Subject: Lifting arm for carton handling, 200 a year

Hello,

We hire out handling equipment to furniture warehouses. Their people lift flat-pack cartons of 30 to 80 kg by hand, and we want to stop that. We need an air-balanced manipulator arm on a floor column, with a suction tool for cartons, rated for 80 kg. Each job has one carton weight; the arm should float both empty and loaded.

Cartons measure 1,100 × 500 mm or more on top, and differ between hirers, so our fitter must be able to move the gripping points. Their tops lie 450 to 1,650 mm above the floor, 1.1 to 2.0 m from the column's axis, over at least 300° around it. The operator turns the carton 90° either way. Raising should reach 0.5 m/s, with no more than 60 N at the handle. Roof pipes hang at 3.4 m.

Sites have eight M16 floor anchors on a 610 mm square, at its corners and mid-sides. Floors are up to 5 mm in a metre out of level, and a parked arm must stay put. Air comes at 7 bar and 800 l/min through a 12 mm hose. There is no electricity at the posts.

Hirers are rough: two shifts, cardboard dust, a new site every few months. Two fitters put the arm up with a 100 kg hoist, so no section may weigh more.

A carton must not be released in the air. If the air fails, it must come down gently within 10 seconds. The suction tool should comply with EN 13155.

We expect 200 a year at a build cost of about €7,000. Our builder is a steel fabricator with a machine shop; there is no money for moulds, dies or casting patterns.

Please tell us what you propose.

Regards,
Hire fleet manager

# The design

## What the arm has to carry

The carton weighs 80 × 9.81 = 785 N. Tool and drop tube bring the hanging load to about 1.1 kN (estimate). Three cases size the structure:

- **Full reach:** about 3.3 kN m tilts the column, of which the carton gives 785 N × 2.47 m = 1.9 kN m.
- **Lift:** the carton loads the main pivot with 785 N × 1.45 m = 1.14 kN m. The arm's own weight adds about 1.1 kN m (estimate), 2.2 in all.
- **Forearm folded square:** about 1.1 kN m twists the main arm.

## Reaching a ring of pallets under a low roof

One rigid arm serves only one radius at each height. I use a lifting arm of 1,450 mm and a forearm of 900 mm that folds 150° to each side about an upright elbow, 120 mm beyond the arm's end. Reach is then 2.21 m with the arm at its lowest (1,450 cos 35° + 1,020), and the tool comes in to 0.91 m with the arm level.

The arm swings from 35° below level to 25° above. Its pivot is 2,240 mm up, and the cup lips hang 1,000 mm under the arm's end, so they travel from 408 to 1,852 mm above the floor.

On a single arm the elbow's axis would lean by up to 35° and the forearm would run downhill. A second link of equal length, 160 mm above, keeps it upright. The link pulls with up to 9.5 kN, or 31 MPa in its 36 × 3 tube. It is a turnbuckle, which sets the elbow plumb.

## Floating the load on air alone

Without electricity, and at this price, only the lift gets power. The operator pushes the other axes.

The cylinder stands behind the mast and pulls a 350 mm tail down. In front it could push with its full bore, 7 % more force, but it would take up room beside the carton and load its rod in compression.

| Bore | Pull per bar | Torque on the tail | Verdict |
|---|---|---|---|
| 100, rod 25 | 736 N | 1.7 kN m at 6.5 bar | too weak; needs a 460 mm tail and stroke |
| 125, rod 32 | 1,147 N | 2.4 kN m at 6 bar | chosen; stroke 350 |

The cylinder's lever follows the cosine of the arm's angle to about ±3 %, once the pressure is set for the middle. That leaves about 45 N at the handle.

At 0.5 m/s the piston moves 121 mm/s and takes 1.4 l/s at 5.7 bar, or 550 l/min of free air. The ejector takes 120, so 800 is enough.

Two regulators hold the empty and the loaded pressure, 2.7 and 5.7 bar. The vacuum switch chooses between them.

## Joints against their loads

| Axis | Needs | Has |
|---|---|---|
| Slew, 350° | 3.3 kN m tilt | two 30214 taper bearings; over the 76 mm between their cups 44 kN, rated 125 |
| Lift | 2.2 kN m | 2.4 kN m at 6 bar |
| Main pin | twist 1.1 kN m / 138 mm = 8 kN, plus half of 9 kN | 12.5 kN on a 6306, 16 kN static |
| Arm's front pin | 1.1 kN m / 56 mm = 20 kN | roller bearings, 65 kN static |
| Elbow, 300° | 1.1 kN m / 100 mm = 11 kN | two 32009 taper bearings, rated 58 kN |
| Tool swivel, 333° | 1.1 kN hanging | two sealed 40 × 68 × 15 angular-contact bearings |

On a floor 5 mm in a metre out of level, the slew drifts with 3,300 × 0.005 = 16.5 N m. A spring-applied pad gives 1,200 N × 0.6 × 0.13 m = 94 N m; the elbow's gives 69. Both are parking brakes: 94 N m is only 38 N at full reach.

## A column that does not lean

Strength is easy: 3.3 kN m gives 24 MPa in a 159 × 8 pipe and 98 MPa in the 70 mm slew spindle, which yield at 235 and 285 MPa. Lean matters more, because a tilted elbow drifts. With the carton at full reach, column and mast together lean 1.9 mrad. A 114 × 8 column would bend 2.9 times as much as this one.

The arm is 80 × 60 × 5 box tube. At the main pin's hole it sees 2.2 kN m / 23,900 mm³ = 92 MPa, against a yield of 355; fatigue at the boss's weld is not worked out yet.

Flange joints at 1,054 and 1,300 mm split the column for the hoist. The heaviest section is the pedestal, about 70 kg.

## Materials and processes for 200 a year

Castings would need patterns, so the structure is cut from stock and welded. The seats in the mast's head and in the arm's two bosses are bored after welding, because welding pulls them.

| Family | Material | Process | What it asks of the shape |
|---|---|---|---|
| Floor plate, flanges, gussets, lugs | S235, S355 | laser, drilled | flat outlines in stock gauges |
| Column, mast, arm, link, forearm | S235, S355 tube | sawn | square ends |
| Slew housing and spindle | S355 | turned; seats ground | flanges welded on |
| Elbow spindle, pivot pins | 42CrMo4 | turned, ground | plain diameters |
| Bearing housings, caps | 11SMnPb30 | turned | countersunk screws |
| Elbow cheeks | S235 | laser, bored, keyways | keys take the load off the screws |
| Elbow housing | 6061-T6 | milled | worked from both ends |
| Swivel drum | 6061-T6 | turned | light, at the arm's tip |
| Suction frame | 6063-T6 profile | sawn | slots let the fitter move the cups |
| Control box, covers | DC01 | laser, folded | corners that need no weld |

Bought parts are cylinders, valves, tank, ejector, cups, bearings, seals and fittings. Against the dust, the bearings are sealed or sit behind lip seals; the slew's lower one opens only into the column.

## Gripping, and not letting go

Eight 80 mm cups hold 210 N each at 0.75 bar of vacuum. They cover 916 × 416 mm, inside the smallest carton. The arm takes the loaded pressure only from 0.7 bar, where the cups hold 1,570 N, twice the load.

Release needs both thumbs, and also a cylinder pressure under 3 bar, which a hanging carton prevents, except when the arm rests on its lower end stop. If supply falls under 4.5 bar, a whistle sounds and the load sinks at 0.3 m/s: 1.45 m takes 5 s. Without supply the brakes go on too. A 6-litre tank behind a check valve feeds the ejector meanwhile.

## One hose across the slew

Control box, tank and filter ride on the mast, so only the supply hose crosses the slew joint. The buffered stop keeps it from winding round the column. A 25 mm conduit carries eight small hoses along the link, and seven of them on through the forearm, with loops at the elbow and the forearm's tip.

## Putting it up and keeping it going

1. Anchor the floor plate; bolt on pedestal, slew joint and mast.
2. Shim and pin arm and link; add the elbow, then the cylinder.
3. Add forearm, swivel, drop tube, suction frame and handle.
4. Hang box and tank and run the hoses.
5. Turn the link until the elbow is plumb, level the frame with its four jack screws, set both pressures and test the interlocks.

The box's valves sit on one plate under a hood with wing screws.

## Check against the brief

The lower end of travel, the standby bottle, the vacuum gauge and the oil damper asked for below are not yet in the model that follows, and it can't be released without all four.

| Target | Verdict |
|---|---|
| 80 kg | by calculation the loaded balance takes 5.7 of the cylinder's 6 bar, so only 5 % is in hand for estimated weights and a longer drop tube; the parts' weights have to be summed before release, and the lift tested at full load |
| Tops at 450 to 1,650 mm | met, 408 to 1,852 |
| 1.1 to 2.0 m, 300° | met, 0.91 to 2.21 m at every height, 350° |
| Turn 90° either way | met, 166° |
| Cartons from 1,100 × 500; movable grip | met for the smallest: the cups cover 916 × 416 mm and slide along the rails. A centred carton over about 0.8 m wide strikes the handle's button boxes; the hirers must name their widest, and the handle may have to move out |
| 0.5 m/s | air suffices; to be tested |
| 60 N at the handle | 45 N before friction, the damper's drag and the lower end's wider swing, which share the last 15 N and have to be worked out first; to be tested |
| Roof pipes at 3.4 m | met, 3.05 m with the arm up |
| Anchors, air only | met: eight holes on the 610 mm square, nothing electric. A corner anchor is pulled with 3.3 kN m × 0.43 m / 0.56 m² = 2.5 kN, which the sites must confirm |
| Parked on a sloping floor | slew and elbow hold by calculation; lining friction, and the lift on its shut-in air, to be tested |
| 100 kg a section | met, about 70 kg |
| Two shifts, dust, new sites | not shown: weld fatigue and bearing life have to be calculated, seals and ejector filter tried in cardboard dust; for a move it unbolts at the flange joints |
| No release in the air | missed at the lift's lower end, where the stop carries the carton and the pressure falls; elsewhere to be tested; cartons under about 9 kg would not be sensed. The lift's lower end must come below the top of the thinnest carton on the floor, so that the floor takes the load before the stop; stroke, drop tube, cylinder foot and handle have to be worked out together, for a wider swing strays further from balance and the handle hangs 80 mm below the cups |
| Down within 10 s | missed over bare floor for cartons less than 408 mm high, which stop short of it until the lift's lower end comes down; otherwise 5 s by calculation, to be tested |
| EN 13155 | missed: vacuum is not held for five minutes. A 5-litre air bottle at 200 bar must stand by for the ejector, which takes 5 × 120 = 600 litres. It must feed the grip valve alone: behind the manifold's check valve the whistle would empty it each time the supply is shut off. That branch, and a place on the mast where the bottle can be reached for refilling and inspection, have to be worked out. The standard also wants a vacuum gauge in the operator's view; the model has only an on-off indicator, so a gauge must be added at the handle |
| €7,000 | not costed, which takes suppliers' prices and shop hours; hand-moved axes and welded stock serve it |

Weak spots, of which the first three stay open:

- The tank lasts 8 to 9 s from 6.4 bar down to the ejector's 3.4, but only 3 s if the supply fades slowly to 4.5. The ejector's non-return valve must then hold the carton. The standby bottle closes this gap.
- Leaky board never reaches 0.7 bar and is not lifted. We need sample cartons from the hirers; if theirs leak so much, the ejector must be larger.
- If a full load is torn off, the arm jumps by about 0.5 m (estimate) before shut-in air stops it. An oil damper beside the cylinder must lock above lifting speed, against at least 3 × 1,147 N = 3.4 kN; its drag eats into the 15 N left at the handle. The cylinder's plate is 146 mm wide and the bracket under it only 120, so the damper's own pins on mast and tail have to be worked out.
- The main pin's bearings have the thinnest margin of the joints, 16 kN for 12.5.

design.py (build123d, millimetres) builds the pieces and their assembly, and ends with product, the parts list, where each made piece names the folder of its shop programs. Its other words: bodies: what moves as one, the first standing still; joins: how the copies of a body hold; joints: a tree, each at 0 in the pose drawn; stops: copies that meet at the end of a range; loops: pins that close a linkage; springs: their two ends; cables: drawn only; order: each copy with the way it comes from, and how far; show: about six seconds of the product at work; stands: false if it is held, hung or bolted down; mounted: what a wall, door or bench holds; carries: the load of its use; yearly: how many are made in a year; spec: the ratings, loads, sizes and flows of such a product; drives: what moves each axis; tools: tool points with their payload. Part 1 of 5:

FILE: design.py
"""Column-mounted pneumatic balancing manipulator, 80 kg, with an eight-cup suction frame for cartons."""

from collections import namedtuple
from functools import cache
from math import asin, atan2, cos, degrees, hypot, radians, sin, tan

from build123d import *


# ---- stock gauges
T1, T2, T3, T5, T6, T8, T10, T13, T16, T19, T25 = 0.76, 1.52, 3.04, 4.76, 6.35, 7.94, 9.53, 12.7, 15.88, 19.05, 25.4
LEAD = 0.5  # lead-in chamfer on turned edges
BEND_R = 2
PIN_PLAY = 0.02  # pivot pins and the spindles' bearing seats are g6
SEAT_RELIEF = 1.5  # a spindle is so much thinner between its two seats
CONE_FRONT = 0.09  # a taper bearing's cone ends this share of the width short of the cup's back
DOWEL_FIT = 0.03  # a dowel's hole is reamed so much under size
KEY_FIT = 0.02  # and a keyway that grips its key is milled so much under size
PITCH = {4: 0.7, 5: 0.8, 6: 1, 8: 1.25, 10: 1.5, 12: 1.75, 16: 2}
CLEAR = {4: 4.5, 5: 5.5, 6: 6.6, 8: 9, 10: 11, 12: 13.5, 16: 17.5}
SINK = 2.24  # a countersunk head is so many diameters across, ISO 10642

JOINT_Z = 1054  # flange joint on top of the column
MAST_Z = 1300  # flange joint under the mast
HEAD_Z = 2105  # foot of the mast's fork
PIVOT_Z = 2240  # main pin
TOP_Z = 2500
ARM = 1450  # main pin to nose pin
TAIL = 350  # main pin to cylinder pin
LINK_GAP = 160  # the link's pins stand so far above the arm's
ELBOW_X = 120  # nose pin to elbow axis
FOREARM_DROP = 123  # nose pin down to the forearm's axis
FOREARM = 900  # elbow axis to tool axis
SLEW = 32
DROOP = 33.5  # arm below level
FOLD = -119.5  # forearm against the arm
SPIN = -2  # tool against the forearm
LOWEST = 35  # the lift's range below level
HIGHEST = 25  # and above it
FOLD_LIMIT = 150  # to each side
PAYLOAD = 80  # kg
SUPPLY = 7  # bar of shop air
BAR = 6  # working pressure in the cylinder
BAR_MOST = 6.5  # what the regulators can pass on

# ---- pedestal
FLOOR = 670
ANCHOR_AT = 305
SPARE_AT = 245  # tapped for a larger base plate
BASE = 450
BASE_R = 25
BASE_BOLT_AT = 190
JACK_AT = 115  # levelling screws
BASE_VENT = 100
PIPE, COLUMN_WALL, MAST_WALL = 159, 8, 6
FLANGE = 250
FLANGE_BORE = 143  # centres the joint
FLANGE_PCD = 210
JOINT_TURN = 30  # the column joint's bolts lie between those of the mast's
GUSSET_W = 160
GUSSET_H = 260
GUSSET_TOE = 85
GUSSET_TOP = 40
GUSSET_EYE = 60
GUSSET_EYE_AT = (90, 100)
COLUMN_FOOT = T19 + T16
COLUMN = JOINT_Z - T13 - COLUMN_FOOT

# ---- slew joint, heights above the column joint
Bearing = namedtuple("Bearing", "bore od wide tight", defaults=(0.02,))  # tight in its housing: more where a nut sets its play
SLEW_BEARING, SLEW_SEAL = Bearing(70, 125, 26.25, 0.06), Bearing(100, 130, 12)  # 30214
SLEW_TOP, SLEW_LOW, SLEW_HIGH, PILOT = 150, 32, 107.75, 6  # the housing's top and its two shoulders
SLEW_NUT = Bearing(70, 92, 24)
SLEW_DISC = 360
DISC_RING = 200
DISC_SEAT = 155  # carries the disc's ring
DISC_PCD = 180
DISC_Z = 141.65
STOP_R = 178  # the stop's post
STOP_ANGLE = 270
STRIKER_R, STRIKER_ROOT, STRIKER_TIP, STRIKER_CLEAR, STRIKER_SCREW_AT = 168.5, 70, (10, 16), 4, 22  # the stop's blade behind the brake

# ---- end stops of slew and elbow: a polyurethane buffer on a post, in an ear of the brake disc
POST, BUFFER, BUFFER_H = 13, 28, 16
POST_COLLAR, POST_HEAD, POST_STUD = (26, 2), (15, 1.5), 21.5
SQUEEZE = 3.5  # the buffer gives so much at the end of the range
EAR_R, EAR_FLARE = 15, 35

# ---- brakes
BRAKE_SIDE = 75
BRAKE_H = 50
BRAKE_BORE = 63
BRAKE_ROD = 20
BRAKE_SCREW_AT = 28  # half the square of its screws
BRAKE_CAP = 9
BRAKE_PORT_Z = 32
PAD = 34
PAD_H = 14.5
LINING = 4
PAD_NECK = 4
PAD_GAP = 2.5  # air gap of a released brake
SLEW_BRAKE_R = 130
ELBOW_BRAKE_R = 96
PACKER_SCREW = (141, 18)

# ---- mast
BRACKET_END = 402
BRACKET_W = 120
RIB_END = 240
RIB_H = 85
RIB_TOE = 18
RIB_TOP = 30
HEAD_PLATE = (200, 200)
CHEEK_W = 170
CHEEK_IN = 45
CHEEK_CUT = (45, 48)
COVER_Y = 90
CHEEK_OUT = CHEEK_IN + T13
FACING, FACING_RIM = 0.5, 1  # the welded mast's cheeks are spot-faced for their bearing housings
MAST_IN = CHEEK_IN + FACING
CHEEK_H = TOP_Z - HEAD_Z - 3
COVER_SCREW_Z = (30, 315)
NAME_PLATE = (136, 76)
NAME_Z = 75
RIVET_AT = (61, 31)
RIVET_HOLE = 3.2
BAR_SIZE = (260, 50)
BAR_Z = (1640, 1900)
BAR_SCREW_AT = 90
BAR_END_SCREW = (118, 12)
BAR_Y = PIPE / 2 + T10

# ---- control box, tank and filter regulator
BOX_W = 316
BOX_H = 426
BOX_D = 176
BOX_Z = 1780
HOOD_R = 12
WING_Y = 95
WING_Z = 135
KNOB_AT = (85, 70)  # places on the box's top and bottom are (across, out from its back)
CONDUIT_AT = (5, 130)
LIFT_GLAND_AT = (-32, 80)
LOW_GLAND_AT = ((-45, 115), (-3, 115), (130, 125))
VALVE_PLATE, VALVE_SPACER, VALVE_DEEP, VALVE_EAR = (270, 330), 10, 40, 8
VALVE_AT = {"Booster": (-75, 30), "Blocking valve": (-10, 10), "Selector": (35, 10), "Grip valve": (75, 10), "Brake valve": (115, 10),
            "Manifold": (40, -85), "Sink valve": (-115, -90), "Set-down valve": (-66, -100), "Ramp throttle": (-40, 120),
            "Unload valve": (0, 120), "Blow-off valve": (40, 120), "Whistle": (30, -138)}
VENT, VENT_AT = 8, [(x, z) for x in range(10, 91, 20) for z in (40, 56)]  # in the box's bottom, for exhaust and whistle
TANK = 150
TANK_H = 410
TANK_Y = 175
TANK_Z = 1780
TANK_PORT_Z = -90
FILTER_X = 152
FILTER_OUT = 40
FILTER_SIDE = 60
FILTER_NECK = 42
SHELF_DROP = 35  # filter bracket under the upper bar

# ---- lift cylinder and pivots
BORE = 125
ROD = 32
CAP = 140
CAP_H = 32
TIE_AT = 55  # tie rods
TIE_END = 16  # they stand so far out of the cylinder's plate
CUSHION_AT = 26  # the end cushions' needles, beside the ports
CYLINDER_H = 482
NOSE = (55, 32)
FOOT_Z = 1352
LUG_R = 32
LUG_DROP = 33
FOOT_LUG_R = 26
FOOT_PLATE = (100, 70)
FOOT_SCREW_AT = (38, 23)
EYE_W = 30
EYE_D = 50
EYE_R = 26
EYE_ROOT = 28  # the flats end so far from the pin
ROD_EYE_D = 42
ROD_EYE_L = 80
ROD_THREAD = (27, 2, 54)  # M27 x 2
ROD_IN = 38  # the rod's thread in its eye
SMALL, MAIN = Bearing(25, 47, 12), Bearing(30, 72, 19)  # 6005 and 6306
LINK_BEARING = Bearing(25, 47, 16)  # 3005: the link pulls with 9.5 kN
NOSE_BEARING = Bearing(25, 47, 30)  # NNF 5005: the folded forearm twists the arm with 1 kN m
Housing = namedtuple("Housing", "bearing od high pilot clear screw pcd")
LINK_HOUSING = Housing(LINK_BEARING, 76, 16, 52, 41, 5, 62)
MAIN_HOUSING = Housing(MAIN, 116, 21, 74, 63, 6, 96)
PIN_CAP_H, PIN_SHORT = 7, 0.3  # each pin ends short of its cap, so that the cap clamps the rings
SHIM = 0.5  # behind each inner ring; chosen from 0 to 1 to suit the fork as measured, for 0.1 of end play

# ---- arm and link
ARM_W = 60
ARM_H = 80
ARM_WALL = 5
ARM_BACK = 285
ARM_NOSE = 34
TAIL_CHEEK = 150
BOSS_L = 86
MAIN_BOSS_D = 50
NOSE_BOSS_D = 58
LINK = 36
LINK_WALL = 3
PLUG_AT = 55
PLUG_L = 30
PLUG_FLATS = (32, 20)  # across and long, for the spanner that turns the link
LINK_THREAD = (24, 2, 100)
CLIP_AT = (520, 990, 1335)  # along the link
CLIP = (62, 16)
CLIP_TURN = (35, 35, -60)  # from plumb; the last one leads the conduit to the far side
CONDUIT = 25
CONDUIT_OFF = 54  # from the link's axis

# ---- elbow, heights above the arm's front pin
Dowel = namedtuple("Dowel", "d long deep")
Key = namedtuple("Key", "wide high long deep hub")  # deep and hub: its keyways in the piece that grips it and in the other
ELBOW_R = 38
ELBOW_FRONT = 110
ELBOW_TOP = 150
ELBOW_SCREW_X = 86
ELBOW_SCREW_Z = (-20, 20, 60, 98)
TIE_BAR_AT = ((85, 140), (30, 112))
BLOCK_BACK = 48
BLOCK_FLAT = 43
BLOCK_Z = (-52, 110)
BLOCK_BORE = 66
SEAT_DEEP = 31
ELBOW_BEARING, ELBOW_SEAL, ELBOW_NUT = Bearing(45, 75, 20, 0.04), Bearing(55, 75, 8), Bearing(45, 65, 13)  # 32009
ELBOW_DISC = 236
ELBOW_DISC_Z = -55
ELBOW_DISC_BORE = 100
ELBOW_DISC_PCD = 128
TOE = ((-28, -24), (-12, -52), (16, -52), (40, -ELBOW_R))  # under each cheek; the elbow's buffer meets it
CHEEK_KEY, KEY_END_PLAY = Key(8, 7, 32, 4, 3.3), 0.5  # parallel key DIN 6885 A
UPRIGHT_KEY_X, UPRIGHT_KEY_Z = 99, (-16, 90)  # two keys take the moment off each cheek's screws
LEVEL_KEY_AT = (91, 40)  # and a third the shear
SPINDLE_ROOT_R = 6  # where the spindle meets its flange
ELBOW_FLANGE = 150
ELBOW_FLANGE_Z = -74
ELBOW_PCD = 116
ELBOW_PILOT = 60
LEG_W = 40
LEG_SCREW_Z = (-15, 4)
ELBOW_SHELF_Z = ELBOW_DISC_Z + PAD_GAP + PAD_H + PAD_NECK + BRAKE_H

# ---- forearm and tool swivel, heights above the forearm's axis
TUBE = 60
FOREARM_PIPE, FOREARM_WALL, FOREARM_PLAY = 60.3, 5, 0.03  # its ends are ground to fit the collars
COLLAR_PIN = Dowel(10, 16, 10)  # through collar and tube; it sets the tool's axis plumb
DROP_WALL = 4
COLLAR = 80
COLLAR_L = 100
COLLAR_FLAT = 34
COLLAR_AT = (-20, FOREARM - 12)  # along the forearm
SLIT = 2
PINCH_AT = (-32, 0, 32)
PINCH_R = 34.5  # the collars' screws from the tube's axis
PINCH_SEAT = 10
COUNTERBORE = 10.5
SWIVEL, SWIVEL_PCD, SWIVEL_Z, SWIVEL_BEARING, SWIVEL_NUT = 140, 120, (-46, -83), Bearing(40, 68, 15, 0.03), Bearing(40, 58, 11)  # 7008
SPANNER_HOLE_Z = -74  # in the drum's rim
DROP_FLANGE = 100
DROP_PCD = 82
DROP_Z = -94
DROP_FOOT_Z = -584
DROP_FOOT = 116
DROP_SCREW_AT = 44
JACKS_AT = (44, 22)
SWIVEL_PIN, SWIVEL_PIN_R, SWIVEL_TONGUE = Dowel(12, 40, 24), 60, 16  # stop that spares the conduit

# ---- suction frame, handle toward -y
CELL, SLOT, SLOT_LIP, CORE = 40, 8.2, 4.5, 6.8  # 40-series profile with 8 mm slots
RAIL_L = 1200
RAIL_Y = 105  # from the middle
RAIL_TOP = -727
CROSS_X = 102
FRAME_W = 2 * (RAIL_Y + CELL)
END_L = 2 * (RAIL_Y - CELL)
SLOTS_Y = (RAIL_Y - CELL / 2, RAIL_Y + CELL / 2)
SLOTS_X = (CROSS_X - CELL / 2, CROSS_X + CELL / 2)
CENTRE_PLATE = (280, 140)
CENTRE_SCREW_Y = 55
HANDLE_BLOCK_X = -CROSS_X
FORK_Z, FORK_W, FORK_R, FORK_HOLE, EYE_SCREW_AT = -634, T19 + 0.5, 22, 12.2, 13  # levelling joint
CUP_X = (-418, -176, 176, 418)
CUP_Y = 168
CUP = 80
CUP_H = 44
CUP_BRACKET_W = 46
STEM_HEAD = (26, 44)
STEM_SPRING = (-7, -48)
STEM_HOLDER = -60
STEM_STROKE = 20
STEM_COIL = (1.1, 15)  # wire and outside of its spring: 0.55 N/mm, 5 N as fitted
EJECTOR_X = 335
EJECTOR = (58, 220, 72)
EJECTOR_FOOT = (130, 36)
EJECTOR_NUT_AT = 50
CORNER = (40, 36)
CORNER_T = 5

# ---- handle
HANDLE = 25
HANDLE_WALL = 2
HANDLE_X = 132  # half the distance of the side tubes
HANDLE_Z = -545
HANDLE_SLOPE = 35
HANDLE_L = 645
HANDLE_UNDER = 28  # side tubes pass under the top bar
HALF = 86  # split collar on the drop tube
HALF_H = 56
HALF_PAD = (44, 57)
HALF_GAP = 0.5  # half the slit of each clamp
HALF_SCREW_AT = (35.5, 16)
HALF_SEAT = 16
BAR_CLAMP_H = 19.5  # from the bar's axis
BAR_CLAMP_AT = (11, 19.5)
BOX_CLAMP_AT = (423, 557)
CLAMP_SCREW_AT = 20
CLAMP_HALF = 27
CLAMP_W = 16
CLAMP_TAB_Z = -28
BUTTON_BOX = 65
BUTTON_WALL = 3
BUTTON_L = 160
BUTTON_X = 57.5
BUTTON_TOP = 20
BUTTON_AT = (-48, 0, 48)
GRIP = 33
GRIP_L = 112
CLAMP_REACH = HANDLE_X - BUTTON_X - BUTTON_BOX / 2

X, Y, Z = Vector(1, 0, 0), Vector(0, 1, 0), Vector(0, 0, 1)
UP = Align.CENTER, Align.CENTER, Align.MIN


# ---------------------------------------------------------------- patterns and features
def polar(r, angle):
    return r * cos(radians(angle)), r * sin(radians(angle))


def circle_of(pcd, count, first=0):
    return [polar(pcd / 2, first + 360 * k / count) for k in range(count)]


def corners(x, y=None):
    return [(i * x, j * (y or x)) for i in (-1, 1) for j in (-1, 1)]


def sides(r):
    return [(r, 0), (0, r), (-r, 0), (0, -r)]


def at(x=0, y=0, z=0, axis=Z, along=None):
    """A place whose own z points along axis, and whose own x along the second vector."""
    return Plane((x, y, z), x_dir=along or (Y if abs(axis.X) > 0.9 else X), z_dir=axis).location


Bore = namedtuple("Bore", "at along d depth thread pitch sink reamed blind", defaults=(0, 0, 0, False, False))


def plain(x, y, z, d, depth, along=-Z, **more):
    return Bore(Vector(x, y, z), along, d, depth, **more)


def tapped(x, y, z, size, depth, along=-Z, blind=False, pitch=None):
    pitch = pitch or PITCH[size]
    return Bore(Vector(x, y, z), along, round(size - pitch + 0.01, 1), depth, size, pitch, blind=blind)


def sunk(x, y, z, size, depth, along=-Z):
    return plain(x, y, z, CLEAR[size], depth, along, sink=round(SINK * size, 2))


def drill(holes):
    """Holes in the part under way. A blind one ends in the drill's point, two pitches under its thread."""
    for h in holes:
        r, mouth = h.d / 2, 0 if h.blind and not h.thread else 1
        wide = (h.thread or h.d) / 2
        side = [(0, -mouth), (wide, -mouth)] if not h.sink else [(0, 0), (h.sink / 2, 0), (r, h.sink / 2 - r)]
        if h.blind:
            floor = h.depth + 2 * h.pitch
            side += [(wide, h.depth)] + ([(r, h.depth), (r, floor)] if h.thread else []) + [(0, floor + r / tan(radians(59)))]
        else:
            side += [(wide, h.depth), (0, h.depth)]
        with BuildSketch(Plane(at(*h.at, h.along)) * Plane.XZ.location) as section:
            Polygon(*side[::-1], align=None)
        revolve(section.sketch, Axis(h.at, h.along), mode=Mode.SUBTRACT)


Keyway = namedtuple("Keyway", "at along way wide long depth")  # the middle of its mouth, the way in, and the way it runs


def keyway_mouth(keyway):
    return Plane(keyway.at, x_dir=keyway.way, z_dir=keyway.along)


def cut_keyways(keyways):
    for keyway in keyways:
        with BuildSketch(keyway_mouth(keyway)) as slot:
            SlotOverall(keyway.long, keyway.wide)
        extrude(slot.sketch, keyway.depth, dir=keyway.along, mode=Mode.SUBTRACT)


def rod(d, length, x=0, y=0, z=0, axis=Z, mode=Mode.ADD):
    with Locations(at(x, y, z, axis)):
        Cylinder(d / 2, length, align=UP, mode=mode)


def bore(d, length, x=0, y=0, z=0, axis=Z):
    rod(d, length, x, y, z, axis, Mode.SUBTRACT)


def hexagon(flats, length, x=0, y=0, z=0, axis=Z, mode=Mode.ADD):
    with BuildSketch(Plane(at(x, y, z, axis))) as six:
        RegularPolygon(flats / 2, 6, major_radius=False)
    extrude(six.sketch, length, dir=axis, mode=mode)


def slab(wide, long, high, x=0, y=0, z=0, r=0, mode=Mode.ADD):
    with BuildSketch(Plane.XY.offset(z)) as plan:
        with Locations((x, y)):
            RectangleRounded(wide, long, r) if r else Rectangle(wide, long)
    extrude(plan.sketch, high, mode=mode)


def spin(points, mode=Mode.ADD):
    with BuildSketch(Plane.XZ) as section:
        Polygon(*points, align=None)
    revolve(section.sketch, Axis.Z, mode=mode)


# A turned piece: from z = start, its outside and its bore as (diameter, up to z); a bore of 0 is solid.
Round = namedtuple("Round", "start outside inside holes", defaults=((), ()))


def profile(start, steps, way):
    """The (radius, z) line of an outside (way 1) or a bore (way -1), with a lead-in on each edge that stands out."""
    points, z = [], start
    for k, (d, end) in enumerate(steps):
        before, after = (steps[i][0] if 0 <= i < len(steps) else d - 9 * way for i in (k - 1, k + 1))
        lead = min(LEAD, (end - z) / 4) * bool(d)
        points += [(d / 2 - way * lead, z), (d / 2, z + lead)] if lead and (d - before) * way > 2 * lead else [(d / 2, z)]
        points += [(d / 2, end - lead), (d / 2 - way * lead, end)] if lead and (d - after) * way > 2 * lead else [(d / 2, end)]
        z = end
    return points


def turn(piece):
    spin(profile(piece.start, piece.outside, 1) + profile(piece.start, piece.inside or [(0, piece.outside[-1][1])], -1)[::-1])
    drill(piece.holes)


def seat(bearing):
    return bearing.od - bearing.tight


def dowel_hole(x, y, z, dowel, along):
    return plain(x, y, z, dowel.d - DOWEL_FIT, dowel.deep + 1, along, reamed=True, blind=True)


def sleeve(d_in, d_out, length):
    return Round(0, [(d_out, length)], [(d_in, length)])


# A folded piece: its flat base (anticlockwise) and the flanges that rise from the base's edges.
Flange = namedtuple("Flange", "edge high wings corner", defaults=(0, 3))
Folded = namedtuple("Folded", "thick radius base flanges holes")
RELIEF = 0.5


def flange_edge(piece, flange):
    """Middle, direction, outward normal and length of a flange's bend."""
    a, b = (Vector(*piece.base[k % len(piece.base)]) for k in (flange.edge, flange.edge + 1))
    way = (b - a).normalized()
    return (a + b) / 2, way, way.cross(Z), (b - a).length - 2 * RELIEF * (len(piece.flanges) > 2)


def flange_outline(long, low, high, flange):
    """A flange's flat leg, from the end of its bend; wings close the corners of a box."""
    with BuildSketch() as leg:
        with Locations((0, (low + high + 4) / 2)):
            Rectangle(long + 2 * flange.wings, high - low - 4)
        fillet(leg.vertices().group_by(Axis.Y)[-1], flange.corner)
        with Locations((0, low + 2)):
            Rectangle(long, 4)
    return leg.sketch


def fold(piece):
    t, r = piece.thick, piece.radius
    with BuildSketch() as base:
        Polygon(*piece.base, align=None)
    extrude(base.sketch, t)
    for flange in piece.flanges:
        middle, way, out, long = flange_edge(piece, flange)
        with BuildSketch(Plane(middle, x_dir=out, z_dir=-way)) as bend:
            with Locations((0, r + t)):
                Circle(r + t)
                Circle(r, mode=Mode.SUBTRACT)
            Rectangle(r + t, r + t, align=Align.MIN, mode=Mode.INTERSECT)
        extrude(bend.sketch, long / 2, both=True)
        extrude(Plane(middle + out * r, x_dir=way, z_dir=out) * flange_outline(long, r + t, flange.high, flange), t, dir=out)
    drill(piece.holes)


def box_base(wide, long):
    return [(-wide / 2, -long / 2), (wide / 2, -long / 2), (wide / 2, long / 2), (-wide / 2, long / 2)]


# ---------------------------------------------------------------- pedestal
FLOOR_HOLES = [tapped(x, y, T19, 16, T19) for r in (BASE_BOLT_AT, SPARE_AT) for x, y in corners(r) + sides(r)]
BASE_HOLES = [tapped(x, y, T16, 12, T16) for x, y in sides(JACK_AT)]  # for levelling screws


def make_floor_plate():
    with BuildPart() as plate:
        with BuildSketch():
            RectangleRounded(FLOOR, FLOOR, 4)
            with Locations(*corners(ANCHOR_AT), *sides(ANCHOR_AT)):
                Circle(10, mode=Mode.SUBTRACT)
        extrude(amount=T19)
        drill(FLOOR_HOLES)
    return plate.part


def make_base_plate():
    with BuildPart() as plate:
        with BuildSketch():
            RectangleRounded(BASE, BASE, BASE_R)
            Circle(BASE_VENT / 2, mode=Mode.SUBTRACT)  # lets the welder reach the column's inner seam
            with Locations(*corners(BASE_BOLT_AT), *sides(BASE_BOLT_AT)):
                Circle(CLEAR[16] / 2, mode=Mode.SUBTRACT)
        extrude(amount=T16)
        drill(BASE_HOLES)
    return plate.part


def tube(d, wall, length):
    with BuildPart() as pipe:
        with BuildSketch():
            Circle(d / 2)
            Circle(d / 2 - wall, mode=Mode.SUBTRACT)
        extrude(amount=length)
    return pipe.part


def make_column():
    return tube(PIPE, COLUMN_WALL, COLUMN)


def make_gusset():
    with BuildPart() as gusset:
        with BuildSketch():
            Polygon((12, 0), (GUSSET_W, 0), (GUSSET_W, GUSSET_TOE), (GUSSET_TOP, GUSSET_H), (0, GUSSET_H), (0, 12), align=None)
            with Locations(GUSSET_EYE_AT):
                Circle(GUSSET_EYE / 2, mode=Mode.SUBTRACT)
        extrude(amount=T13)
    return gusset.part


FLANGE_BOLTS = circle_of(FLANGE_PCD, 6, 30)


def make_flange():
    with BuildPart() as flange:
        with BuildSketch():
            Circle(FLANGE / 2)
            Circle(FLANGE_BORE / 2, mode=Mode.SUBTRACT)
            with Locations(*FLANGE_BOLTS):
                Circle(CLEAR[12] / 2, mode=Mode.SUBTRACT)
        extrude(amount=T13)
    return flange.part


# ---------------------------------------------------------------- slew joint
SPIGOT, HUB_TOP = FLANGE_BORE - 0.4, MAST_Z - JOINT_Z - T13
SLEW_NUT_Z, SLEW_SEAL_Z = SLEW_LOW - SLEW_BEARING.wide, SLEW_TOP - SLEW_SEAL.wide
SLEW_HOUSING = Round(-PILOT, [(SPIGOT, T13), (PIPE, DISC_Z - T10), (DISC_SEAT, SLEW_TOP)],
                     [(seat(SLEW_BEARING), SLEW_LOW), (115, SLEW_HIGH), (seat(SLEW_BEARING), SLEW_SEAL_Z), (SLEW_SEAL.od, SLEW_TOP)])
# The load turns with each spindle, as on a wheel's stub axle: the cups are tight in the housing, and the cones slide on ground seats.
# The nut clamps them on a spacer, which is faced to the measured length for a light preload
SLEW_SPACER_Z = SLEW_LOW - CONE_FRONT * SLEW_BEARING.wide
SLEW_SPACER = sleeve(SLEW_BEARING.bore + 0.2, 79, SLEW_LOW + SLEW_HIGH - 2 * SLEW_SPACER_Z)
SLEW_SEAT = SLEW_BEARING.bore - PIN_PLAY
SLEW_SPINDLE = Round(-21, [(SLEW_BEARING.bore, 7), (66.8, 11.15), (SLEW_SEAT, SLEW_LOW + 2), (SLEW_BEARING.bore - SEAT_RELIEF, SLEW_HIGH - 2),
                           (SLEW_SEAT, SLEW_HIGH + SLEW_BEARING.wide),
                           (84, SLEW_SEAL_Z - 1), (SLEW_SEAL.bore, SLEW_TOP + 2),
                           (PIPE, HUB_TOP), (SPIGOT, HUB_TOP + T13 + PILOT)], [(0, HUB_TOP + T13 + PILOT)])  # M70 x 2 at its foot
DISC_SCREWS = circle_of(DISC_PCD, 6)
DISC_RING_HOLES = [tapped(x, y, T10, 8, T10) for x, y in DISC_SCREWS]
SLEW_DISC_HOLES = [plain(STOP_R, 0, T8, POST, T8, reamed=True)]
BUFFER_TOP = POST_COLLAR[1] + BUFFER_H
STOP_BLOCK = Round(-POST_STUD, [(10, -10.5), (7.7, -7.35), (POST + DOWEL_FIT, 0), POST_COLLAR, (POST, BUFFER_TOP),
                                (POST_HEAD[0], BUFFER_TOP + POST_HEAD[1])])  # M10 stud
STRIKER_H = MAST_Z - JOINT_Z - DISC_Z - T8 - STRIKER_CLEAR
STRIKER_HOLES = [tapped(s * STRIKER_SCREW_AT, 0, T19 / 2, 10, 17, -Y, blind=True) for s in (-1, 1)]
STRIKER_SCREWS = [(-STRIKER_R - T19 / 2, s * STRIKER_SCREW_AT) for s in (-1, 1)]


def make_slew_housing():
    with BuildPart() as housing:
        turn(SLEW_HOUSING)
    return housing.part


def make_slew_spindle():
    with BuildPart() as spindle:
        turn(SLEW_SPINDLE)
    return spindle.part


def make_slew_spacer():
    with BuildPart() as spacer:
        turn(SLEW_SPACER)
    return spacer.part


def make_disc_ring():  # under the disc
    with BuildPart() as ring:
        with BuildSketch():
            Circle(DISC_RING / 2)
            Circle(DISC_SEAT / 2 + 0.2, mode=Mode.SUBTRACT)
        extrude(amount=T10)
        drill(DISC_RING_HOLES)
    return ring.part


def eared_disc(d, r):
    """A brake disc with an ear for its stop's post, which stands at x = r."""
    x, y = polar(EAR_R, 90 - EAR_FLARE)
    root = d / 2 - 2 * EAR_R
    wide = y + (r + x - root) * tan(radians(EAR_FLARE))
    with BuildSketch() as disc:
        Circle(d / 2)
        Polygon((root, -wide), (r + x, -y), (r + x, y), (root, wide), align=None)
        with Locations((r, 0)):
            Circle(EAR_R)
    return disc.sketch


def make_slew_disc():
    with BuildPart() as disc:
        with BuildSketch():
            add(eared_disc(SLEW_DISC, STOP_R))
            Circle(DISC_SEAT / 2 + 0.3, mode=Mode.SUBTRACT)
            with Locations(*DISC_SCREWS):
                Circle(CLEAR[8] / 2, mode=Mode.SUBTRACT)
        extrude(amount=T8)
        drill(SLEW_DISC_HOLES)
    return disc.part


def make_striker():  # takes the 8 kN with which a loaded arm runs into its buffer at 0.5 m/s
    side = [(STRIKER_TIP[0] / 2, -STRIKER_H), (STRIKER_TIP[0] / 2, STRIKER_TIP[1] - STRIKER_H), (STRIKER_ROOT / 2, -25), (STRIKER_ROOT / 2, 0)]
    with BuildPart() as striker:
        with BuildSketch():
            Polygon(*side, *[(-x, y) for x, y in side[::-1]], align=None)
        extrude(amount=T19)
        drill(STRIKER_HOLES)
    return striker.part


def make_stop_block():
    with BuildPart() as block:
        turn(STOP_BLOCK)
    return block.part


# ---------------------------------------------------------------- brakes
BRAKE_SCREWS = corners(BRAKE_SCREW_AT)
PACKER_SCREWS = [(SLEW_BRAKE_R - PACKER_SCREW[0], s * PACKER_SCREW[1]) for s in (-1, 1)]
SLEW_SHELF_HOLES = [*(sunk(x, y, T10, 6, T10) for x, y in BRAKE_SCREWS), *(tapped(x, y, T10, 8, T10) for x, y in PACKER_SCREWS)]
LEG_H = ELBOW_SHELF_Z - LEG_SCREW_Z[0] + 14
LEG_HOLES = [sunk(0, z - ELBOW_SHELF_Z, T10, 6, T10) for z in LEG_SCREW_Z]
BRAKE_PAD = Round(LINING, [(PAD, PAD_H), (7.7, PAD_H + 3.15), (10, PAD_H + 13)])  # M10 stud


def make_slew_brake_shelf():
    with BuildPart() as shelf:
        with BuildSketch():
            RectangleRounded(BRAKE_SIDE, BRAKE_SIDE, 5)
        extrude(amount=T10)
        drill(SLEW_SHELF_HOLES)
    return shelf.part


def make_brake_packer():  # lets the shelf pass under the flange
    with BuildPart() as packer:
        with BuildSketch():
            RectangleRounded(BRAKE_SIDE / 2, BRAKE_SIDE, 5, align=(Align.MAX, Align.CENTER))
            with Locations(*PACKER_SCREWS):
                Circle(CLEAR[8] / 2, mode=Mode.SUBTRACT)
        extrude(amount=T16)
    return packer.part


def make_elbow_brake_shelf():
    with BuildPart() as shelf:
        with BuildSketch():
            back = ELBOW_BRAKE_R - BLOCK_FLAT
            with Locations(((BRAKE_SIDE / 2 - back) / 2, 0)):
                RectangleRounded(BRAKE_SIDE / 2 + back, BRAKE_SIDE, 5)
            with Locations(*BRAKE_SCREWS):
                Circle(CLEAR[6] / 2, mode=Mode.SUBTRACT)
        extrude(amount=T13)
    return shelf.part


def make_elbow_brake_leg():
    with BuildPart() as leg:
        with BuildSketch():
            Rectangle(LEG_W, LEG_H, align=(Align.CENTER, Align.MAX))
        extrude(amount=T10)
        drill(LEG_HOLES)
    return leg.part


def make_brake_pad():
    with BuildPart() as pad:
        turn(BRAKE_PAD)
    return pad.part


# ---------------------------------------------------------------- mast
FOOT_SCREWS = [(x - TAIL, y) for x, y in corners(*FOOT_SCREW_AT)]
BRACKET_HOLES = [tapped(x, y, T16, 10, T16) for x, y in FOOT_SCREWS]
MAST_TUBE = HEAD_Z - T13 - MAST_Z - T16
CHEEK_SEATS = [(PIVOT_Z - HEAD_Z, MAIN_HOUSING), (PIVOT_Z + LINK_GAP - HEAD_Z, LINK_HOUSING)]
CHEEK_HOLES = [*(tapped(x, z + y, T13, h.screw, T13) for z, h in CHEEK_SEATS for x, y in circle_of(h.pcd, 4)),
               *(tapped(s * CHEEK_W / 2, z, T13 / 2, 4, 10, -X * s, blind=True) for s in (-1, 1) for z in COVER_SCREW_Z)]
BAR_HOLES = [*(tapped(s * BAR_SCREW_AT, 0, T10, 8, T10) for s in (-1, 1)),
             *(tapped(-BAR_END_SCREW[0], s * BAR_END_SCREW[1], T10, 6, T10) for s in (-1, 1))]


def make_mast_bracket():
    with BuildPart() as bracket:
        with BuildSketch() as plan:
            Circle(FLANGE / 2)
            RectangleRounded(BRACKET_END, BRACKET_W, 12, align=(Align.MAX, Align.CENTER))
            fillet([v for v in plan.vertices() if abs(hypot(v.X, v.Y) - FLANGE / 2) < 0.1 and abs(abs(v.Y) - BRACKET_W / 2) < 0.1], 80)
            Circle(FLANGE_BORE / 2, mode=Mode.SUBTRACT)
            with Locations(*FLANGE_BOLTS):
                Circle(CLEAR[12] / 2, mode=Mode.SUBTRACT)
            with Locations(*[(x - SLEW_BRAKE_R, y) for x, y in PACKER_SCREWS]):
                Circle(CLEAR[8] / 2, mode=Mode.SUBTRACT)
            with Locations(*STRIKER_SCREWS):
                Circle(CLEAR[10] / 2, mode=Mode.SUBTRACT)
        extrude(amount=T16)
        drill(BRACKET_HOLES)
    return bracket.part


def make_mast_rib():
    with BuildPart() as rib:
        with BuildSketch():
            long = RIB_END - PIPE / 2
            Polygon((8, 0), (long, 0), (long, RIB_TOE), (RIB_TOP, RIB_H), (0, RIB_H), (0, 8), align=None)
        extrude(amount=T10)
    return rib.part


def make_mast_tube():
    return tube(PIPE, MAST_WALL, MAST_TUBE)


def make_head_plate():
    with BuildPart() as plate:
        with BuildSketch():
            RectangleRounded(*HEAD_PLATE, 6)
        extrude(amount=T13)
    return plate.part


def gable(half, low, high):
    """The outline of the mast's head: upright sides and cut-off top corners."""
    return [(-half, low), (half, low), (half, high - CHEEK_CUT[1]), (half - CHEEK_CUT[0], high), (CHEEK_CUT[0] - half, high),
            (-half, high - CHEEK_CUT[1])]


def make_mast_cheek():
    with BuildPart() as cheek:
        with BuildSketch():
            Polygon(*gable(CHEEK_W / 2, 0, CHEEK_H), align=None)
            for z, housing in CHEEK_SEATS:
                with Locations((0, z)):
                    Circle(housing.pilot / 2, mode=Mode.SUBTRACT)
        extrude(amount=T13)
        for z, housing in CHEEK_SEATS:
            bore(housing.od + 2 * FACING_RIM, FACING, 0, z, T13 - FACING)
        drill(CHEEK_HOLES)
    return cheek.part


def make_head_tie():
    with BuildPart() as tie:
        Box(CHEEK_W - 2 * CHEEK_CUT[0] - 10, 2 * MAST_IN, T10, align=UP)
    return tie.part


RIVETS = [(x, NAME_Z + y) for x, y in corners(*RIVET_AT)]
COVER_SCREW_DEEP = COVER_Y - MAST_IN - T13 / 2
HEAD_COVER = Folded(T2, BEND_R, gable(CHEEK_W / 2 - BEND_R, 1, CHEEK_H - 0.5), [Flange(k, COVER_Y - MAST_IN) for k in (3, 2, 4, 1, 5)],
                    [*(plain(s * (CHEEK_W / 2 + T2), z, COVER_SCREW_DEEP, CLEAR[4], T2, -X * s) for s in (-1, 1) for z in COVER_SCREW_Z),
                     *(plain(x, y, T2, RIVET_HOLE, T2) for x, y in RIVETS)])


def make_head_cover():
    with BuildPart() as cover:
        fold(HEAD_COVER)
    return cover.part


def make_name_plate():
    with BuildPart() as plate:
        with BuildSketch():
            RectangleRounded(*NAME_PLATE, 3)
            with Locations(*corners(*RIVET_AT)):
                Circle(RIVET_HOLE / 2, mode=Mode.SUBTRACT)
        extrude(amount=T1)
    return plate.part


def make_mast_bar():  # carries the box on one side and the tank on the other
    with BuildPart() as bar:
        with BuildSketch():
            RectangleRounded(*BAR_SIZE, 5)
        extrude(amount=T10)
        drill(BAR_HOLES)
    return bar.part


# ---------------------------------------------------------------- control box
BOX_SCREWS = [(s * BAR_SCREW_AT, z - BOX_Z) for s in (-1, 1) for z in BAR_Z]
INNER_W, FOLD_OUT = BOX_W - 2 * T2, BEND_R + T2
BOX_CHASSIS = Folded(T2, BEND_R, box_base(INNER_W - 2 * FOLD_OUT, BOX_H - 2 * FOLD_OUT),
                     [*(Flange(k, WING_Y + 15) for k in (1, 3)), *(Flange(k, BOX_D - T2 - 0.5, FOLD_OUT, HOOD_R) for k in (0, 2))],
                     [*(plain(x, y, T2, CLEAR[8], T2) for x, y in BOX_SCREWS),
                      *(plain(x, y, WING_Y, 6.4, T2, -X * (x / abs(x))) for x, y in corners(INNER_W / 2, WING_Z)),
                      *(plain(x, BOX_H / 2, z, d, T2, -Y)
                        for (x, z), d in ((KNOB_AT, 28.5), ((-KNOB_AT[0], KNOB_AT[1]), 28.5), (CONDUIT_AT, 36.5), (LIFT_GLAND_AT, 20.5))),
                      *(plain(x, -BOX_H / 2, z, d, T2, Y) for spots, d in ((LOW_GLAND_AT, 20.5), (VENT_AT, VENT)) for x, z in spots)])
BOX_HOOD = Folded(T2, HOOD_R, box_base(INNER_W - 2 * HOOD_R, BOX_H), [Flange(k, BOX_D - 3) for k in (1, 3)],
                  [plain(x, y, BOX_D - WING_Y, 6, T2, -X * (x / abs(x))) for x, y in corners(BOX_W / 2, WING_Z)])
# Valves: body, screws, push-in ports on top as (x, y, hose), and a threaded exhaust
Valve = namedtuple("Valve", "size screws ports exhaust", defaults=(None,))
SLIM_SCREWS, SHORT_SCREWS = [(0, -46), (0, 46)], [(0, -28), (0, 28)]
VALVES = {
    "Booster": Valve((70, 104), [(0, -62), (0, 62)], {"in": (-18, -32, 12), "out": (-18, 32, 12), "pilot": (20, 36, 4)}, (18, 0)),
    "Blocking valve": Valve((44, 78), SLIM_SCREWS,
                            {"in": (0, -28, 12), "cylinder": (0, 28, 12), "pilot": (12, 0, 4), "sense": (-13, 9, 4), "sink": (-12, -8, 8)}),
    "Selector": Valve((30, 74), SLIM_SCREWS, {"pilot": (0, -26, 4), "empty": (-7, 0, 4), "loaded": (7, 0, 4), "out": (0, 26, 4)}),
    "Grip valve": Valve((30, 74), SLIM_SCREWS,
                        {"in": (0, -26, 8), "grip": (-7, -8, 4), "release": (7, -8, 4), "blow": (0, 7, 6), "ejector": (0, 26, 10)}),
    "Brake valve": Valve((30, 74), SLIM_SCREWS, {"in": (0, -26, 8), "pilot": (-7, 0, 4), "elbow": (7, 0, 6), "slew": (0, 26, 10)}),
    "Manifold": Valve((136, 48), [(-78, 0), (78, 0)],
                      {"in": (-54, -12, 12), "watch": (-34, -12, 4), "brakes": (-18, -12, 8), "whistle pilot": (-3, -12, 4),  # ahead of the check valve
                       "tank": (54, -12, 12), "whistle": (32, -12, 4), "booster": (-54, 12, 12), "empty": (-32, 12, 4), "loaded": (-16, 12, 4),
                       "handle": (15, 12, 4), "grip": (30, 12, 8)}),
    "Sink valve": Valve((30, 74), SLIM_SCREWS, {"in": (0, 24, 8)}),
    "Set-down valve": Valve((30, 74), SLIM_SCREWS, {"sense": (0, -24, 4), "in": (-7, 24, 4), "out": (7, 24, 4)}),
    "Ramp throttle": Valve((26, 40), SHORT_SCREWS, {"in": (0, -12, 4), "out": (0, 12, 4)}),
    "Unload valve": Valve((26, 40), SHORT_SCREWS, {"in": (6, -12, 4), "out": (-6, 0, 4), "pilot": (6, 12, 4), "pilot on": (-6, -12, 4)}),
    "Blow-off valve": Valve((26, 40), SHORT_SCREWS, {"in": (0, 12, 6), "out": (0, -12, 6)}),
    "Whistle": Valve((40, 26), [(-28, 0), (28, 0)], {"pilot": (-12, 0, 4), "in": (12, 0, 4)}),
    "Handle block": Valve((40, 74), SLIM_SCREWS,
                          {"left box": (-9.5, -24, 12), "right box": (9.5, -24, 12), "handle": (12, -4, 4), "grip": (12, 8, 4),
                           "release": (12, 20, 4), "brake": (0, -4, 4), "vacuum": (0, 8, 4), "switch": (-4, 28, 4)}),
}
VALVE_SCREWS = [(x + u, y + v) for name, (x, y) in VALVE_AT.items() for u, v in VALVES[name].screws]
VALVE_PLATE_HOLES = [tapped(x, y, T5, 5, T5) for x, y in VALVE_SCREWS]
FILTER_BRACKET = Folded(T3, 4, [(-36, -34), (47, -34), (47, FILTER_OUT - 4 - T3), (-36, FILTER_OUT - 4 - T3)], [Flange(2, SHELF_DROP + 25)],
                        [plain(0, 0, T3, FILTER_NECK + 0.5, T3),
                         *(plain(FILTER_X - BAR_END_SCREW[0], FILTER_OUT, SHELF_DROP + s * BAR_END_SCREW[1], CLEAR[6], T3, -Y) for s in (-1, 1))])


def make_box_chassis():
    with BuildPart() as chassis:
        fold(BOX_CHASSIS)
    return chassis.part


def make_box_hood():
    with BuildPart() as hood:
        fold(BOX_HOOD)
    return hood.part


def make_valve_plate():
    with BuildPart() as plate:
        with BuildSketch():
            RectangleRounded(*VALVE_PLATE, 6)
            with Locations(*BOX_SCREWS):
                Circle(CLEAR[8] / 2, mode=Mode.SUBTRACT)
        extrude(amount=T5)
        drill(VALVE_PLATE_HOLES)
    return plate.part


def make_filter_bracket():
    with BuildPart() as bracket:
        fold(FILTER_BRACKET)
    return bracket.part


# ---------------------------------------------------------------- cylinder mounts
FOOT_RISE = FOOT_Z - MAST_Z - T16 - T10
FOOT_LUG_HOLES = [plain(0, 0, T25, SMALL.bore, T25, reamed=True)]


def make_foot_plate():
    with BuildPart() as plate:
        with BuildSketch():
            RectangleRounded(*FOOT_PLATE, 5)
            with Locations(*corners(*FOOT_SCREW_AT)):
                Circle(CLEAR[10] / 2, mode=Mode.SUBTRACT)
        extrude(amount=T10)
    return plate.part


def lug_outline(r, long):
    """A lug with a round end about the origin, whose root lies at y = -long."""
    with BuildSketch() as lug:
        Circle(r)
        Rectangle(2 * r, long, align=(Align.CENTER, Align.MAX))
    return lug.sketch


def make_foot_lug():
    with BuildPart() as lug:
        extrude(lug_outline(FOOT_LUG_R, FOOT_RISE), T25)
        drill(FOOT_LUG_HOLES)
    return lug.part


def bearing_lug(r, long):
    with BuildPart() as lug:
        extrude(lug_outline(r, long), T16)
        bore(LINK_HOUSING.clear, T16)
        bore(seat(SMALL), SMALL.wide, z=T16 - SMALL.wide)
        chamfer(lug.faces().sort_by(Axis.Z)[-1].inner_wires()[0].edges(), LEAD)
    return lug.part


def make_cylinder_lug():
    return bearing_lug(LUG_R, LUG_DROP)


def make_tail_cheek():
    return bearing_lug(ARM_H / 2, TAIL_CHEEK)


def make_cylinder_plate():
    with BuildPart() as plate:
        with BuildSketch():
            RectangleRounded(CAP + 6, CAP + 6, 8)
            with Locations(*corners(TIE_AT)):  # the cylinder's tie rods; its rear cap is flat
                Circle(CLEAR[12] / 2, mode=Mode.SUBTRACT)
        extrude(amount=T13)
    return plate.part


# ---------------------------------------------------------------- pivots, arm and link
LINK_FACE, MAIN_FACE, TAIL_FACE = CHEEK_OUT + LINK_HOUSING.high, CHEEK_OUT + MAIN_HOUSING.high, ARM_W / 2 + T16
NOSE_SHOULDER = BOSS_L / 2 - NOSE_BEARING.wide


def housing_of(h):
    return Round(-5, [(h.pilot - 0.05, 0), (h.od, h.high)], [(h.clear, h.high - h.bearing.wide), (seat(h.bearing), h.high)],
                 [sunk(x, y, h.high, h.screw, h.high) for x, y in circle_of(h.pcd, 4)])


def pin_of(d, face):
    end = face - PIN_SHORT
    return Round(-end, [(d - PIN_PLAY, end)], holes=[tapped(0, 0, s * end, 8, 17, -Z * s, blind=True) for s in (-1, 1)])


def cap_of(step, d):
    return Round(0, [(step, 1), (d, PIN_CAP_H)], holes=[sunk(0, 0, PIN_CAP_H, 8, PIN_CAP_H)])


LINK_BEARING_HOUSING, MAIN_BEARING_HOUSING = housing_of(LINK_HOUSING), housing_of(MAIN_HOUSING)
MAIN_PIN, LINK_PIN, SHORT_PIN, TAIL_PIN = pin_of(MAIN.bore, MAIN_FACE), pin_of(SMALL.bore, LINK_FACE), pin_of(SMALL.bore,
        CHEEK_OUT), pin_of(SMALL.bore, TAIL_FACE)
PIN_CAP, MAIN_CAP = cap_of(32, 44), cap_of(39, 52)
MAIN_SPACER = sleeve(MAIN.bore + 0.2, 39, MAIN_FACE - MAIN.wide - SHIM - BOSS_L / 2)
LINK_SPACER, TAIL_SPACER, FOOT_SPACER, NOSE_SPACER = (sleeve(SMALL.bore + 0.2, 32, long) for long in (
    LINK_FACE - LINK_BEARING.wide - SHIM - EYE_W / 2, TAIL_FACE - SMALL.wide - SHIM - EYE_W / 2, CHEEK_OUT - SMALL.wide - SHIM - T25 / 2,
    2 * NOSE_SHOULDER))
MAIN_BOSS = Round(-BOSS_L / 2, [(MAIN_BOSS_D, BOSS_L / 2)], [(MAIN.bore, BOSS_L / 2)])
NOSE_BOSS = Round(-BOSS_L / 2, [(NOSE_BOSS_D, BOSS_L / 2)],
                  [(seat(NOSE_BEARING), -NOSE_SHOULDER), (LINK_HOUSING.clear, NOSE_SHOULDER), (seat(NOSE_BEARING), BOSS_L / 2)])
LINK_PLUG = Round(0, [(LINK, PLUG_L), (LINK - 2 * LINK_WALL - 0.4, PLUG_L + 15)],
                  holes=[tapped(0, 0, 0, LINK_THREAD[0], PLUG_L + 15, Z, pitch=LINK_THREAD[1])])
LINK_EYE = Round(-LINK_THREAD[2], [(LINK_THREAD[0], 1 - EYE_ROOT), (EYE_D, EYE_D / 2)])  # M24 x 2 on its shank
ROD_EYE = Round(-ROD_EYE_L, [(ROD_EYE_D, 1 - EYE_ROOT), (EYE_D, EYE_D / 2)],
                holes=[tapped(0, 0, -ROD_EYE_L, ROD_THREAD[0], ROD_IN + 4, Z, True, ROD_THREAD[1])])
EYE_HOLES = [plain(0, EYE_W / 2, 0, SMALL.bore, EYE_W, -Y, reamed=True)]
LINK_TUBE = ARM - 2 * (PLUG_AT + PLUG_L)
ARM_BORES = [(0, MAIN_BOSS_D + 0.2), (ARM, NOSE_BOSS_D + 0.2)]


def make_link_bearing_housing():
    with BuildPart() as piece:
        turn(LINK_BEARING_HOUSING)
    return piece.part


def make_main_bearing_housing():
    with BuildPart() as piece:
        turn(MAIN_BEARING_HOUSING)
    return piece.part


def make_main_pin():
    with BuildPart() as piece:
        turn(MAIN_PIN)
    return piece.part


def make_link_pin():
    with BuildPart() as piece:
        turn(LINK_PIN)
    return piece.part


def make_short_pin():
    with BuildPart() as piece:
        turn(SHORT_PIN)
    return piece.part


def make_tail_pin():
    with BuildPart() as piece:
        turn(TAIL_PIN)
    return piece.part


def make_pin_cap():
    with BuildPart() as piece:
        turn(PIN_CAP)
    return piece.part


def make_main_cap():
    with BuildPart() as piece:
        turn(MAIN_CAP)
    return piece.part


def make_main_spacer():
    with BuildPart() as piece:
        turn(MAIN_SPACER)
    return piece.part


def make_link_spacer():
    with BuildPart() as piece:
        turn(LINK_SPACER)
    return piece.part


def make_tail_spacer():
    with BuildPart() as piece:
        turn(TAIL_SPACER)
    return piece.part


def make_foot_spacer():
    with BuildPart() as piece:
        turn(FOOT_SPACER)
    return piece.part


def make_nose_spacer():
    with BuildPart() as piece:
        turn(NOSE_SPACER)
    return piece.part


def make_main_boss():
    with BuildPart() as piece:
        turn(MAIN_BOSS)
    return piece.part


def make_nose_boss():
    with BuildPart() as piece:
        turn(NOSE_BOSS)
    return piece.part


def make_link_plug():
    with BuildPart() as piece:
        turn(LINK_PLUG)
    return piece.part


def make_left_link_plug():  # left-hand thread: the link is a turnbuckle, which sets the elbow plumb by 4 mm a turn
    with BuildPart() as piece:
        turn(LINK_PLUG)
        for s in (-1, 1):
            slab(LINK, LINK, PLUG_FLATS[1], y=s * (PLUG_FLATS[0] + LINK) / 2, mode=Mode.SUBTRACT)
    return piece.part


def eye(blank):
    """A turned knuckle with two flats and a round end; its pin lies along y."""
    with BuildPart() as knuckle:
        turn(blank)
        with BuildSketch(Plane.XZ):
            Rectangle(2 * EYE_R, EYE_D, align=(Align.CENTER, Align.MIN))
            Circle(EYE_R, mode=Mode.SUBTRACT)
        extrude(amount=EYE_D, both=True, mode=Mode.SUBTRACT)
        for s in (-1, 1):
            slab(EYE_D, EYE_D, EYE_ROOT + EYE_R, y=s * (EYE_W + EYE_D) / 2, z=-EYE_ROOT, mode=Mode.SUBTRACT)
        drill(EYE_HOLES)
    return knuckle.part


def make_link_eye():
    return eye(LINK_EYE)


def make_left_link_eye():  # left-hand thread
    return eye(LINK_EYE)


def make_rod_eye():
    return eye(ROD_EYE)


def make_link_tube():
    return tube(LINK, LINK_WALL, LINK_TUBE)


def make_arm_end_plate():
    with BuildPart() as plate:
        slab(ARM_W - 6, ARM_H - 6, T3, r=5)
    return plate.part


def make_arm_tube():
    with BuildPart() as arm:
        with BuildSketch(Plane.YZ.offset(-ARM_BACK)):
            RectangleRounded(ARM_W, ARM_H, 8)
            RectangleRounded(ARM_W - 2 * ARM_WALL, ARM_H - 2 * ARM_WALL, 8 - ARM_WALL, mode=Mode.SUBTRACT)
        extrude(amount=ARM_BACK + ARM + ARM_NOSE)
        for x, d in ARM_BORES:
            bore(d, ARM_W, x, -ARM_W / 2, axis=Y)
    return arm.part

# ---------------------------------------------------------------- elbow
ELBOW_SCREWS = [(ELBOW_SCREW_X, z) for z in ELBOW_SCREW_Z] + list(TIE_BAR_AT)
ELBOW_STOP_R = (CHEEK_OUT + BUFFER / 2 - SQUEEZE) / sin(radians(FOLD_LIMIT))  # 6 kN there stop the loaded forearm from 0.5 m/s
BLOCK_SHOULDERS = BLOCK_Z[0] + SEAT_DEEP, BLOCK_Z[1] - SEAT_DEEP
ELBOW_HOUSING_HOLES = [*(tapped(ELBOW_SCREW_X - ELBOW_X, s * CHEEK_IN, z, 8, 15, -Y * s, blind=True) for s in (-1, 1) for z in ELBOW_SCREW_Z),
                       *(tapped(BLOCK_FLAT, 0, z, 6, 12, -X) for z in LEG_SCREW_Z)]
CHEEK_KEYS = [*((UPRIGHT_KEY_X, z, Z) for z in UPRIGHT_KEY_Z), (*LEVEL_KEY_AT, X)]
BLOCK_KEYWAYS = {s: [Keyway(Vector(x - ELBOW_X, s * CHEEK_IN, z), -Y * s, runs, CHEEK_KEY.wide - KEY_FIT, CHEEK_KEY.long - KEY_FIT, CHEEK_KEY.deep)
                     for x, z, runs in CHEEK_KEYS] for s in (-1, 1)}
TIE_BAR = Round(-CHEEK_IN, [(16, CHEEK_IN)], holes=[tapped(0, 0, s * CHEEK_IN, 8, 16, -Z * s, blind=True) for s in (-1, 1)])
FOREARM_BOLTS = [polar(ELBOW_PCD / 2, a) for a in (60, 90, 120, 240, 270, 300)]
ELBOW_DISC_SCREWS = [polar(ELBOW_DISC_PCD / 2, a) for a in (-25, 0, 25, 155, 180, 205)]
ELBOW_DISC_HOLES = [*(sunk(x, y, T8, 8, T8) for x, y in ELBOW_DISC_SCREWS), plain(ELBOW_STOP_R, 0, T8, POST, T8, reamed=True)]
ELBOW_SEAT = ELBOW_BEARING.bore - PIN_PLAY
SPINDLE_FACE, SLEEVE_Z = ELBOW_DISC_Z - T8, BLOCK_SHOULDERS[1] + ELBOW_BEARING.wide
SEAL_SLEEVE = sleeve(ELBOW_BEARING.bore + 0.05, ELBOW_SEAL.bore, BLOCK_Z[1] + 1 - SLEEVE_Z)
ELBOW_SPACER_Z = BLOCK_SHOULDERS[0] - CONE_FRONT * ELBOW_BEARING.wide
ELBOW_SPACER = sleeve(ELBOW_BEARING.bore + 0.2, 50, sum(BLOCK_SHOULDERS) - 2 * ELBOW_SPACER_Z)  # as the slew's
ELBOW_SPINDLE = Round(ELBOW_FLANGE_Z,
                      [(ELBOW_FLANGE, SPINDLE_FACE), (ELBOW_SEAL.bore, BLOCK_SHOULDERS[0] - ELBOW_BEARING.wide),
                       (ELBOW_SEAT, BLOCK_SHOULDERS[0] + 2), (ELBOW_BEARING.bore - SEAT_RELIEF, BLOCK_SHOULDERS[1] - 2),
                       (ELBOW_SEAT, 105), (42.6, 109.15), (ELBOW_BEARING.bore, 127)],
                      [(ELBOW_PILOT, ELBOW_FLANGE_Z + 4), (0, 127)],  # M45 x 1.5 at its top
                      [tapped(x, y, SPINDLE_FACE, size, SPINDLE_FACE - ELBOW_FLANGE_Z)
                       for size, spots in ((10, FOREARM_BOLTS), (8, ELBOW_DISC_SCREWS)) for x, y in spots])
COLLAR_TOP = COLLAR_FLAT - FOREARM_DROP
FOREARM_FLANGE = Round(COLLAR_TOP, [(ELBOW_FLANGE, ELBOW_FLANGE_Z), (ELBOW_PILOT - 0.1, ELBOW_FLANGE_Z + 3)],
                       holes=[plain(x, y, ELBOW_FLANGE_Z, CLEAR[10], ELBOW_FLANGE_Z - COLLAR_TOP) for x, y in FOREARM_BOLTS])


def elbow_cheek_holes(side):
    """side 1 is countersunk on its top face, side -1 on its underside."""
    return [*(sunk(x, y, T13 * (side > 0), 8, T13, -Z * side) for x, y in ELBOW_SCREWS),
            *(tapped(x, LINK_GAP + y, T13, LINK_HOUSING.screw, T13) for x, y in circle_of(LINK_HOUSING.pcd, 4))]
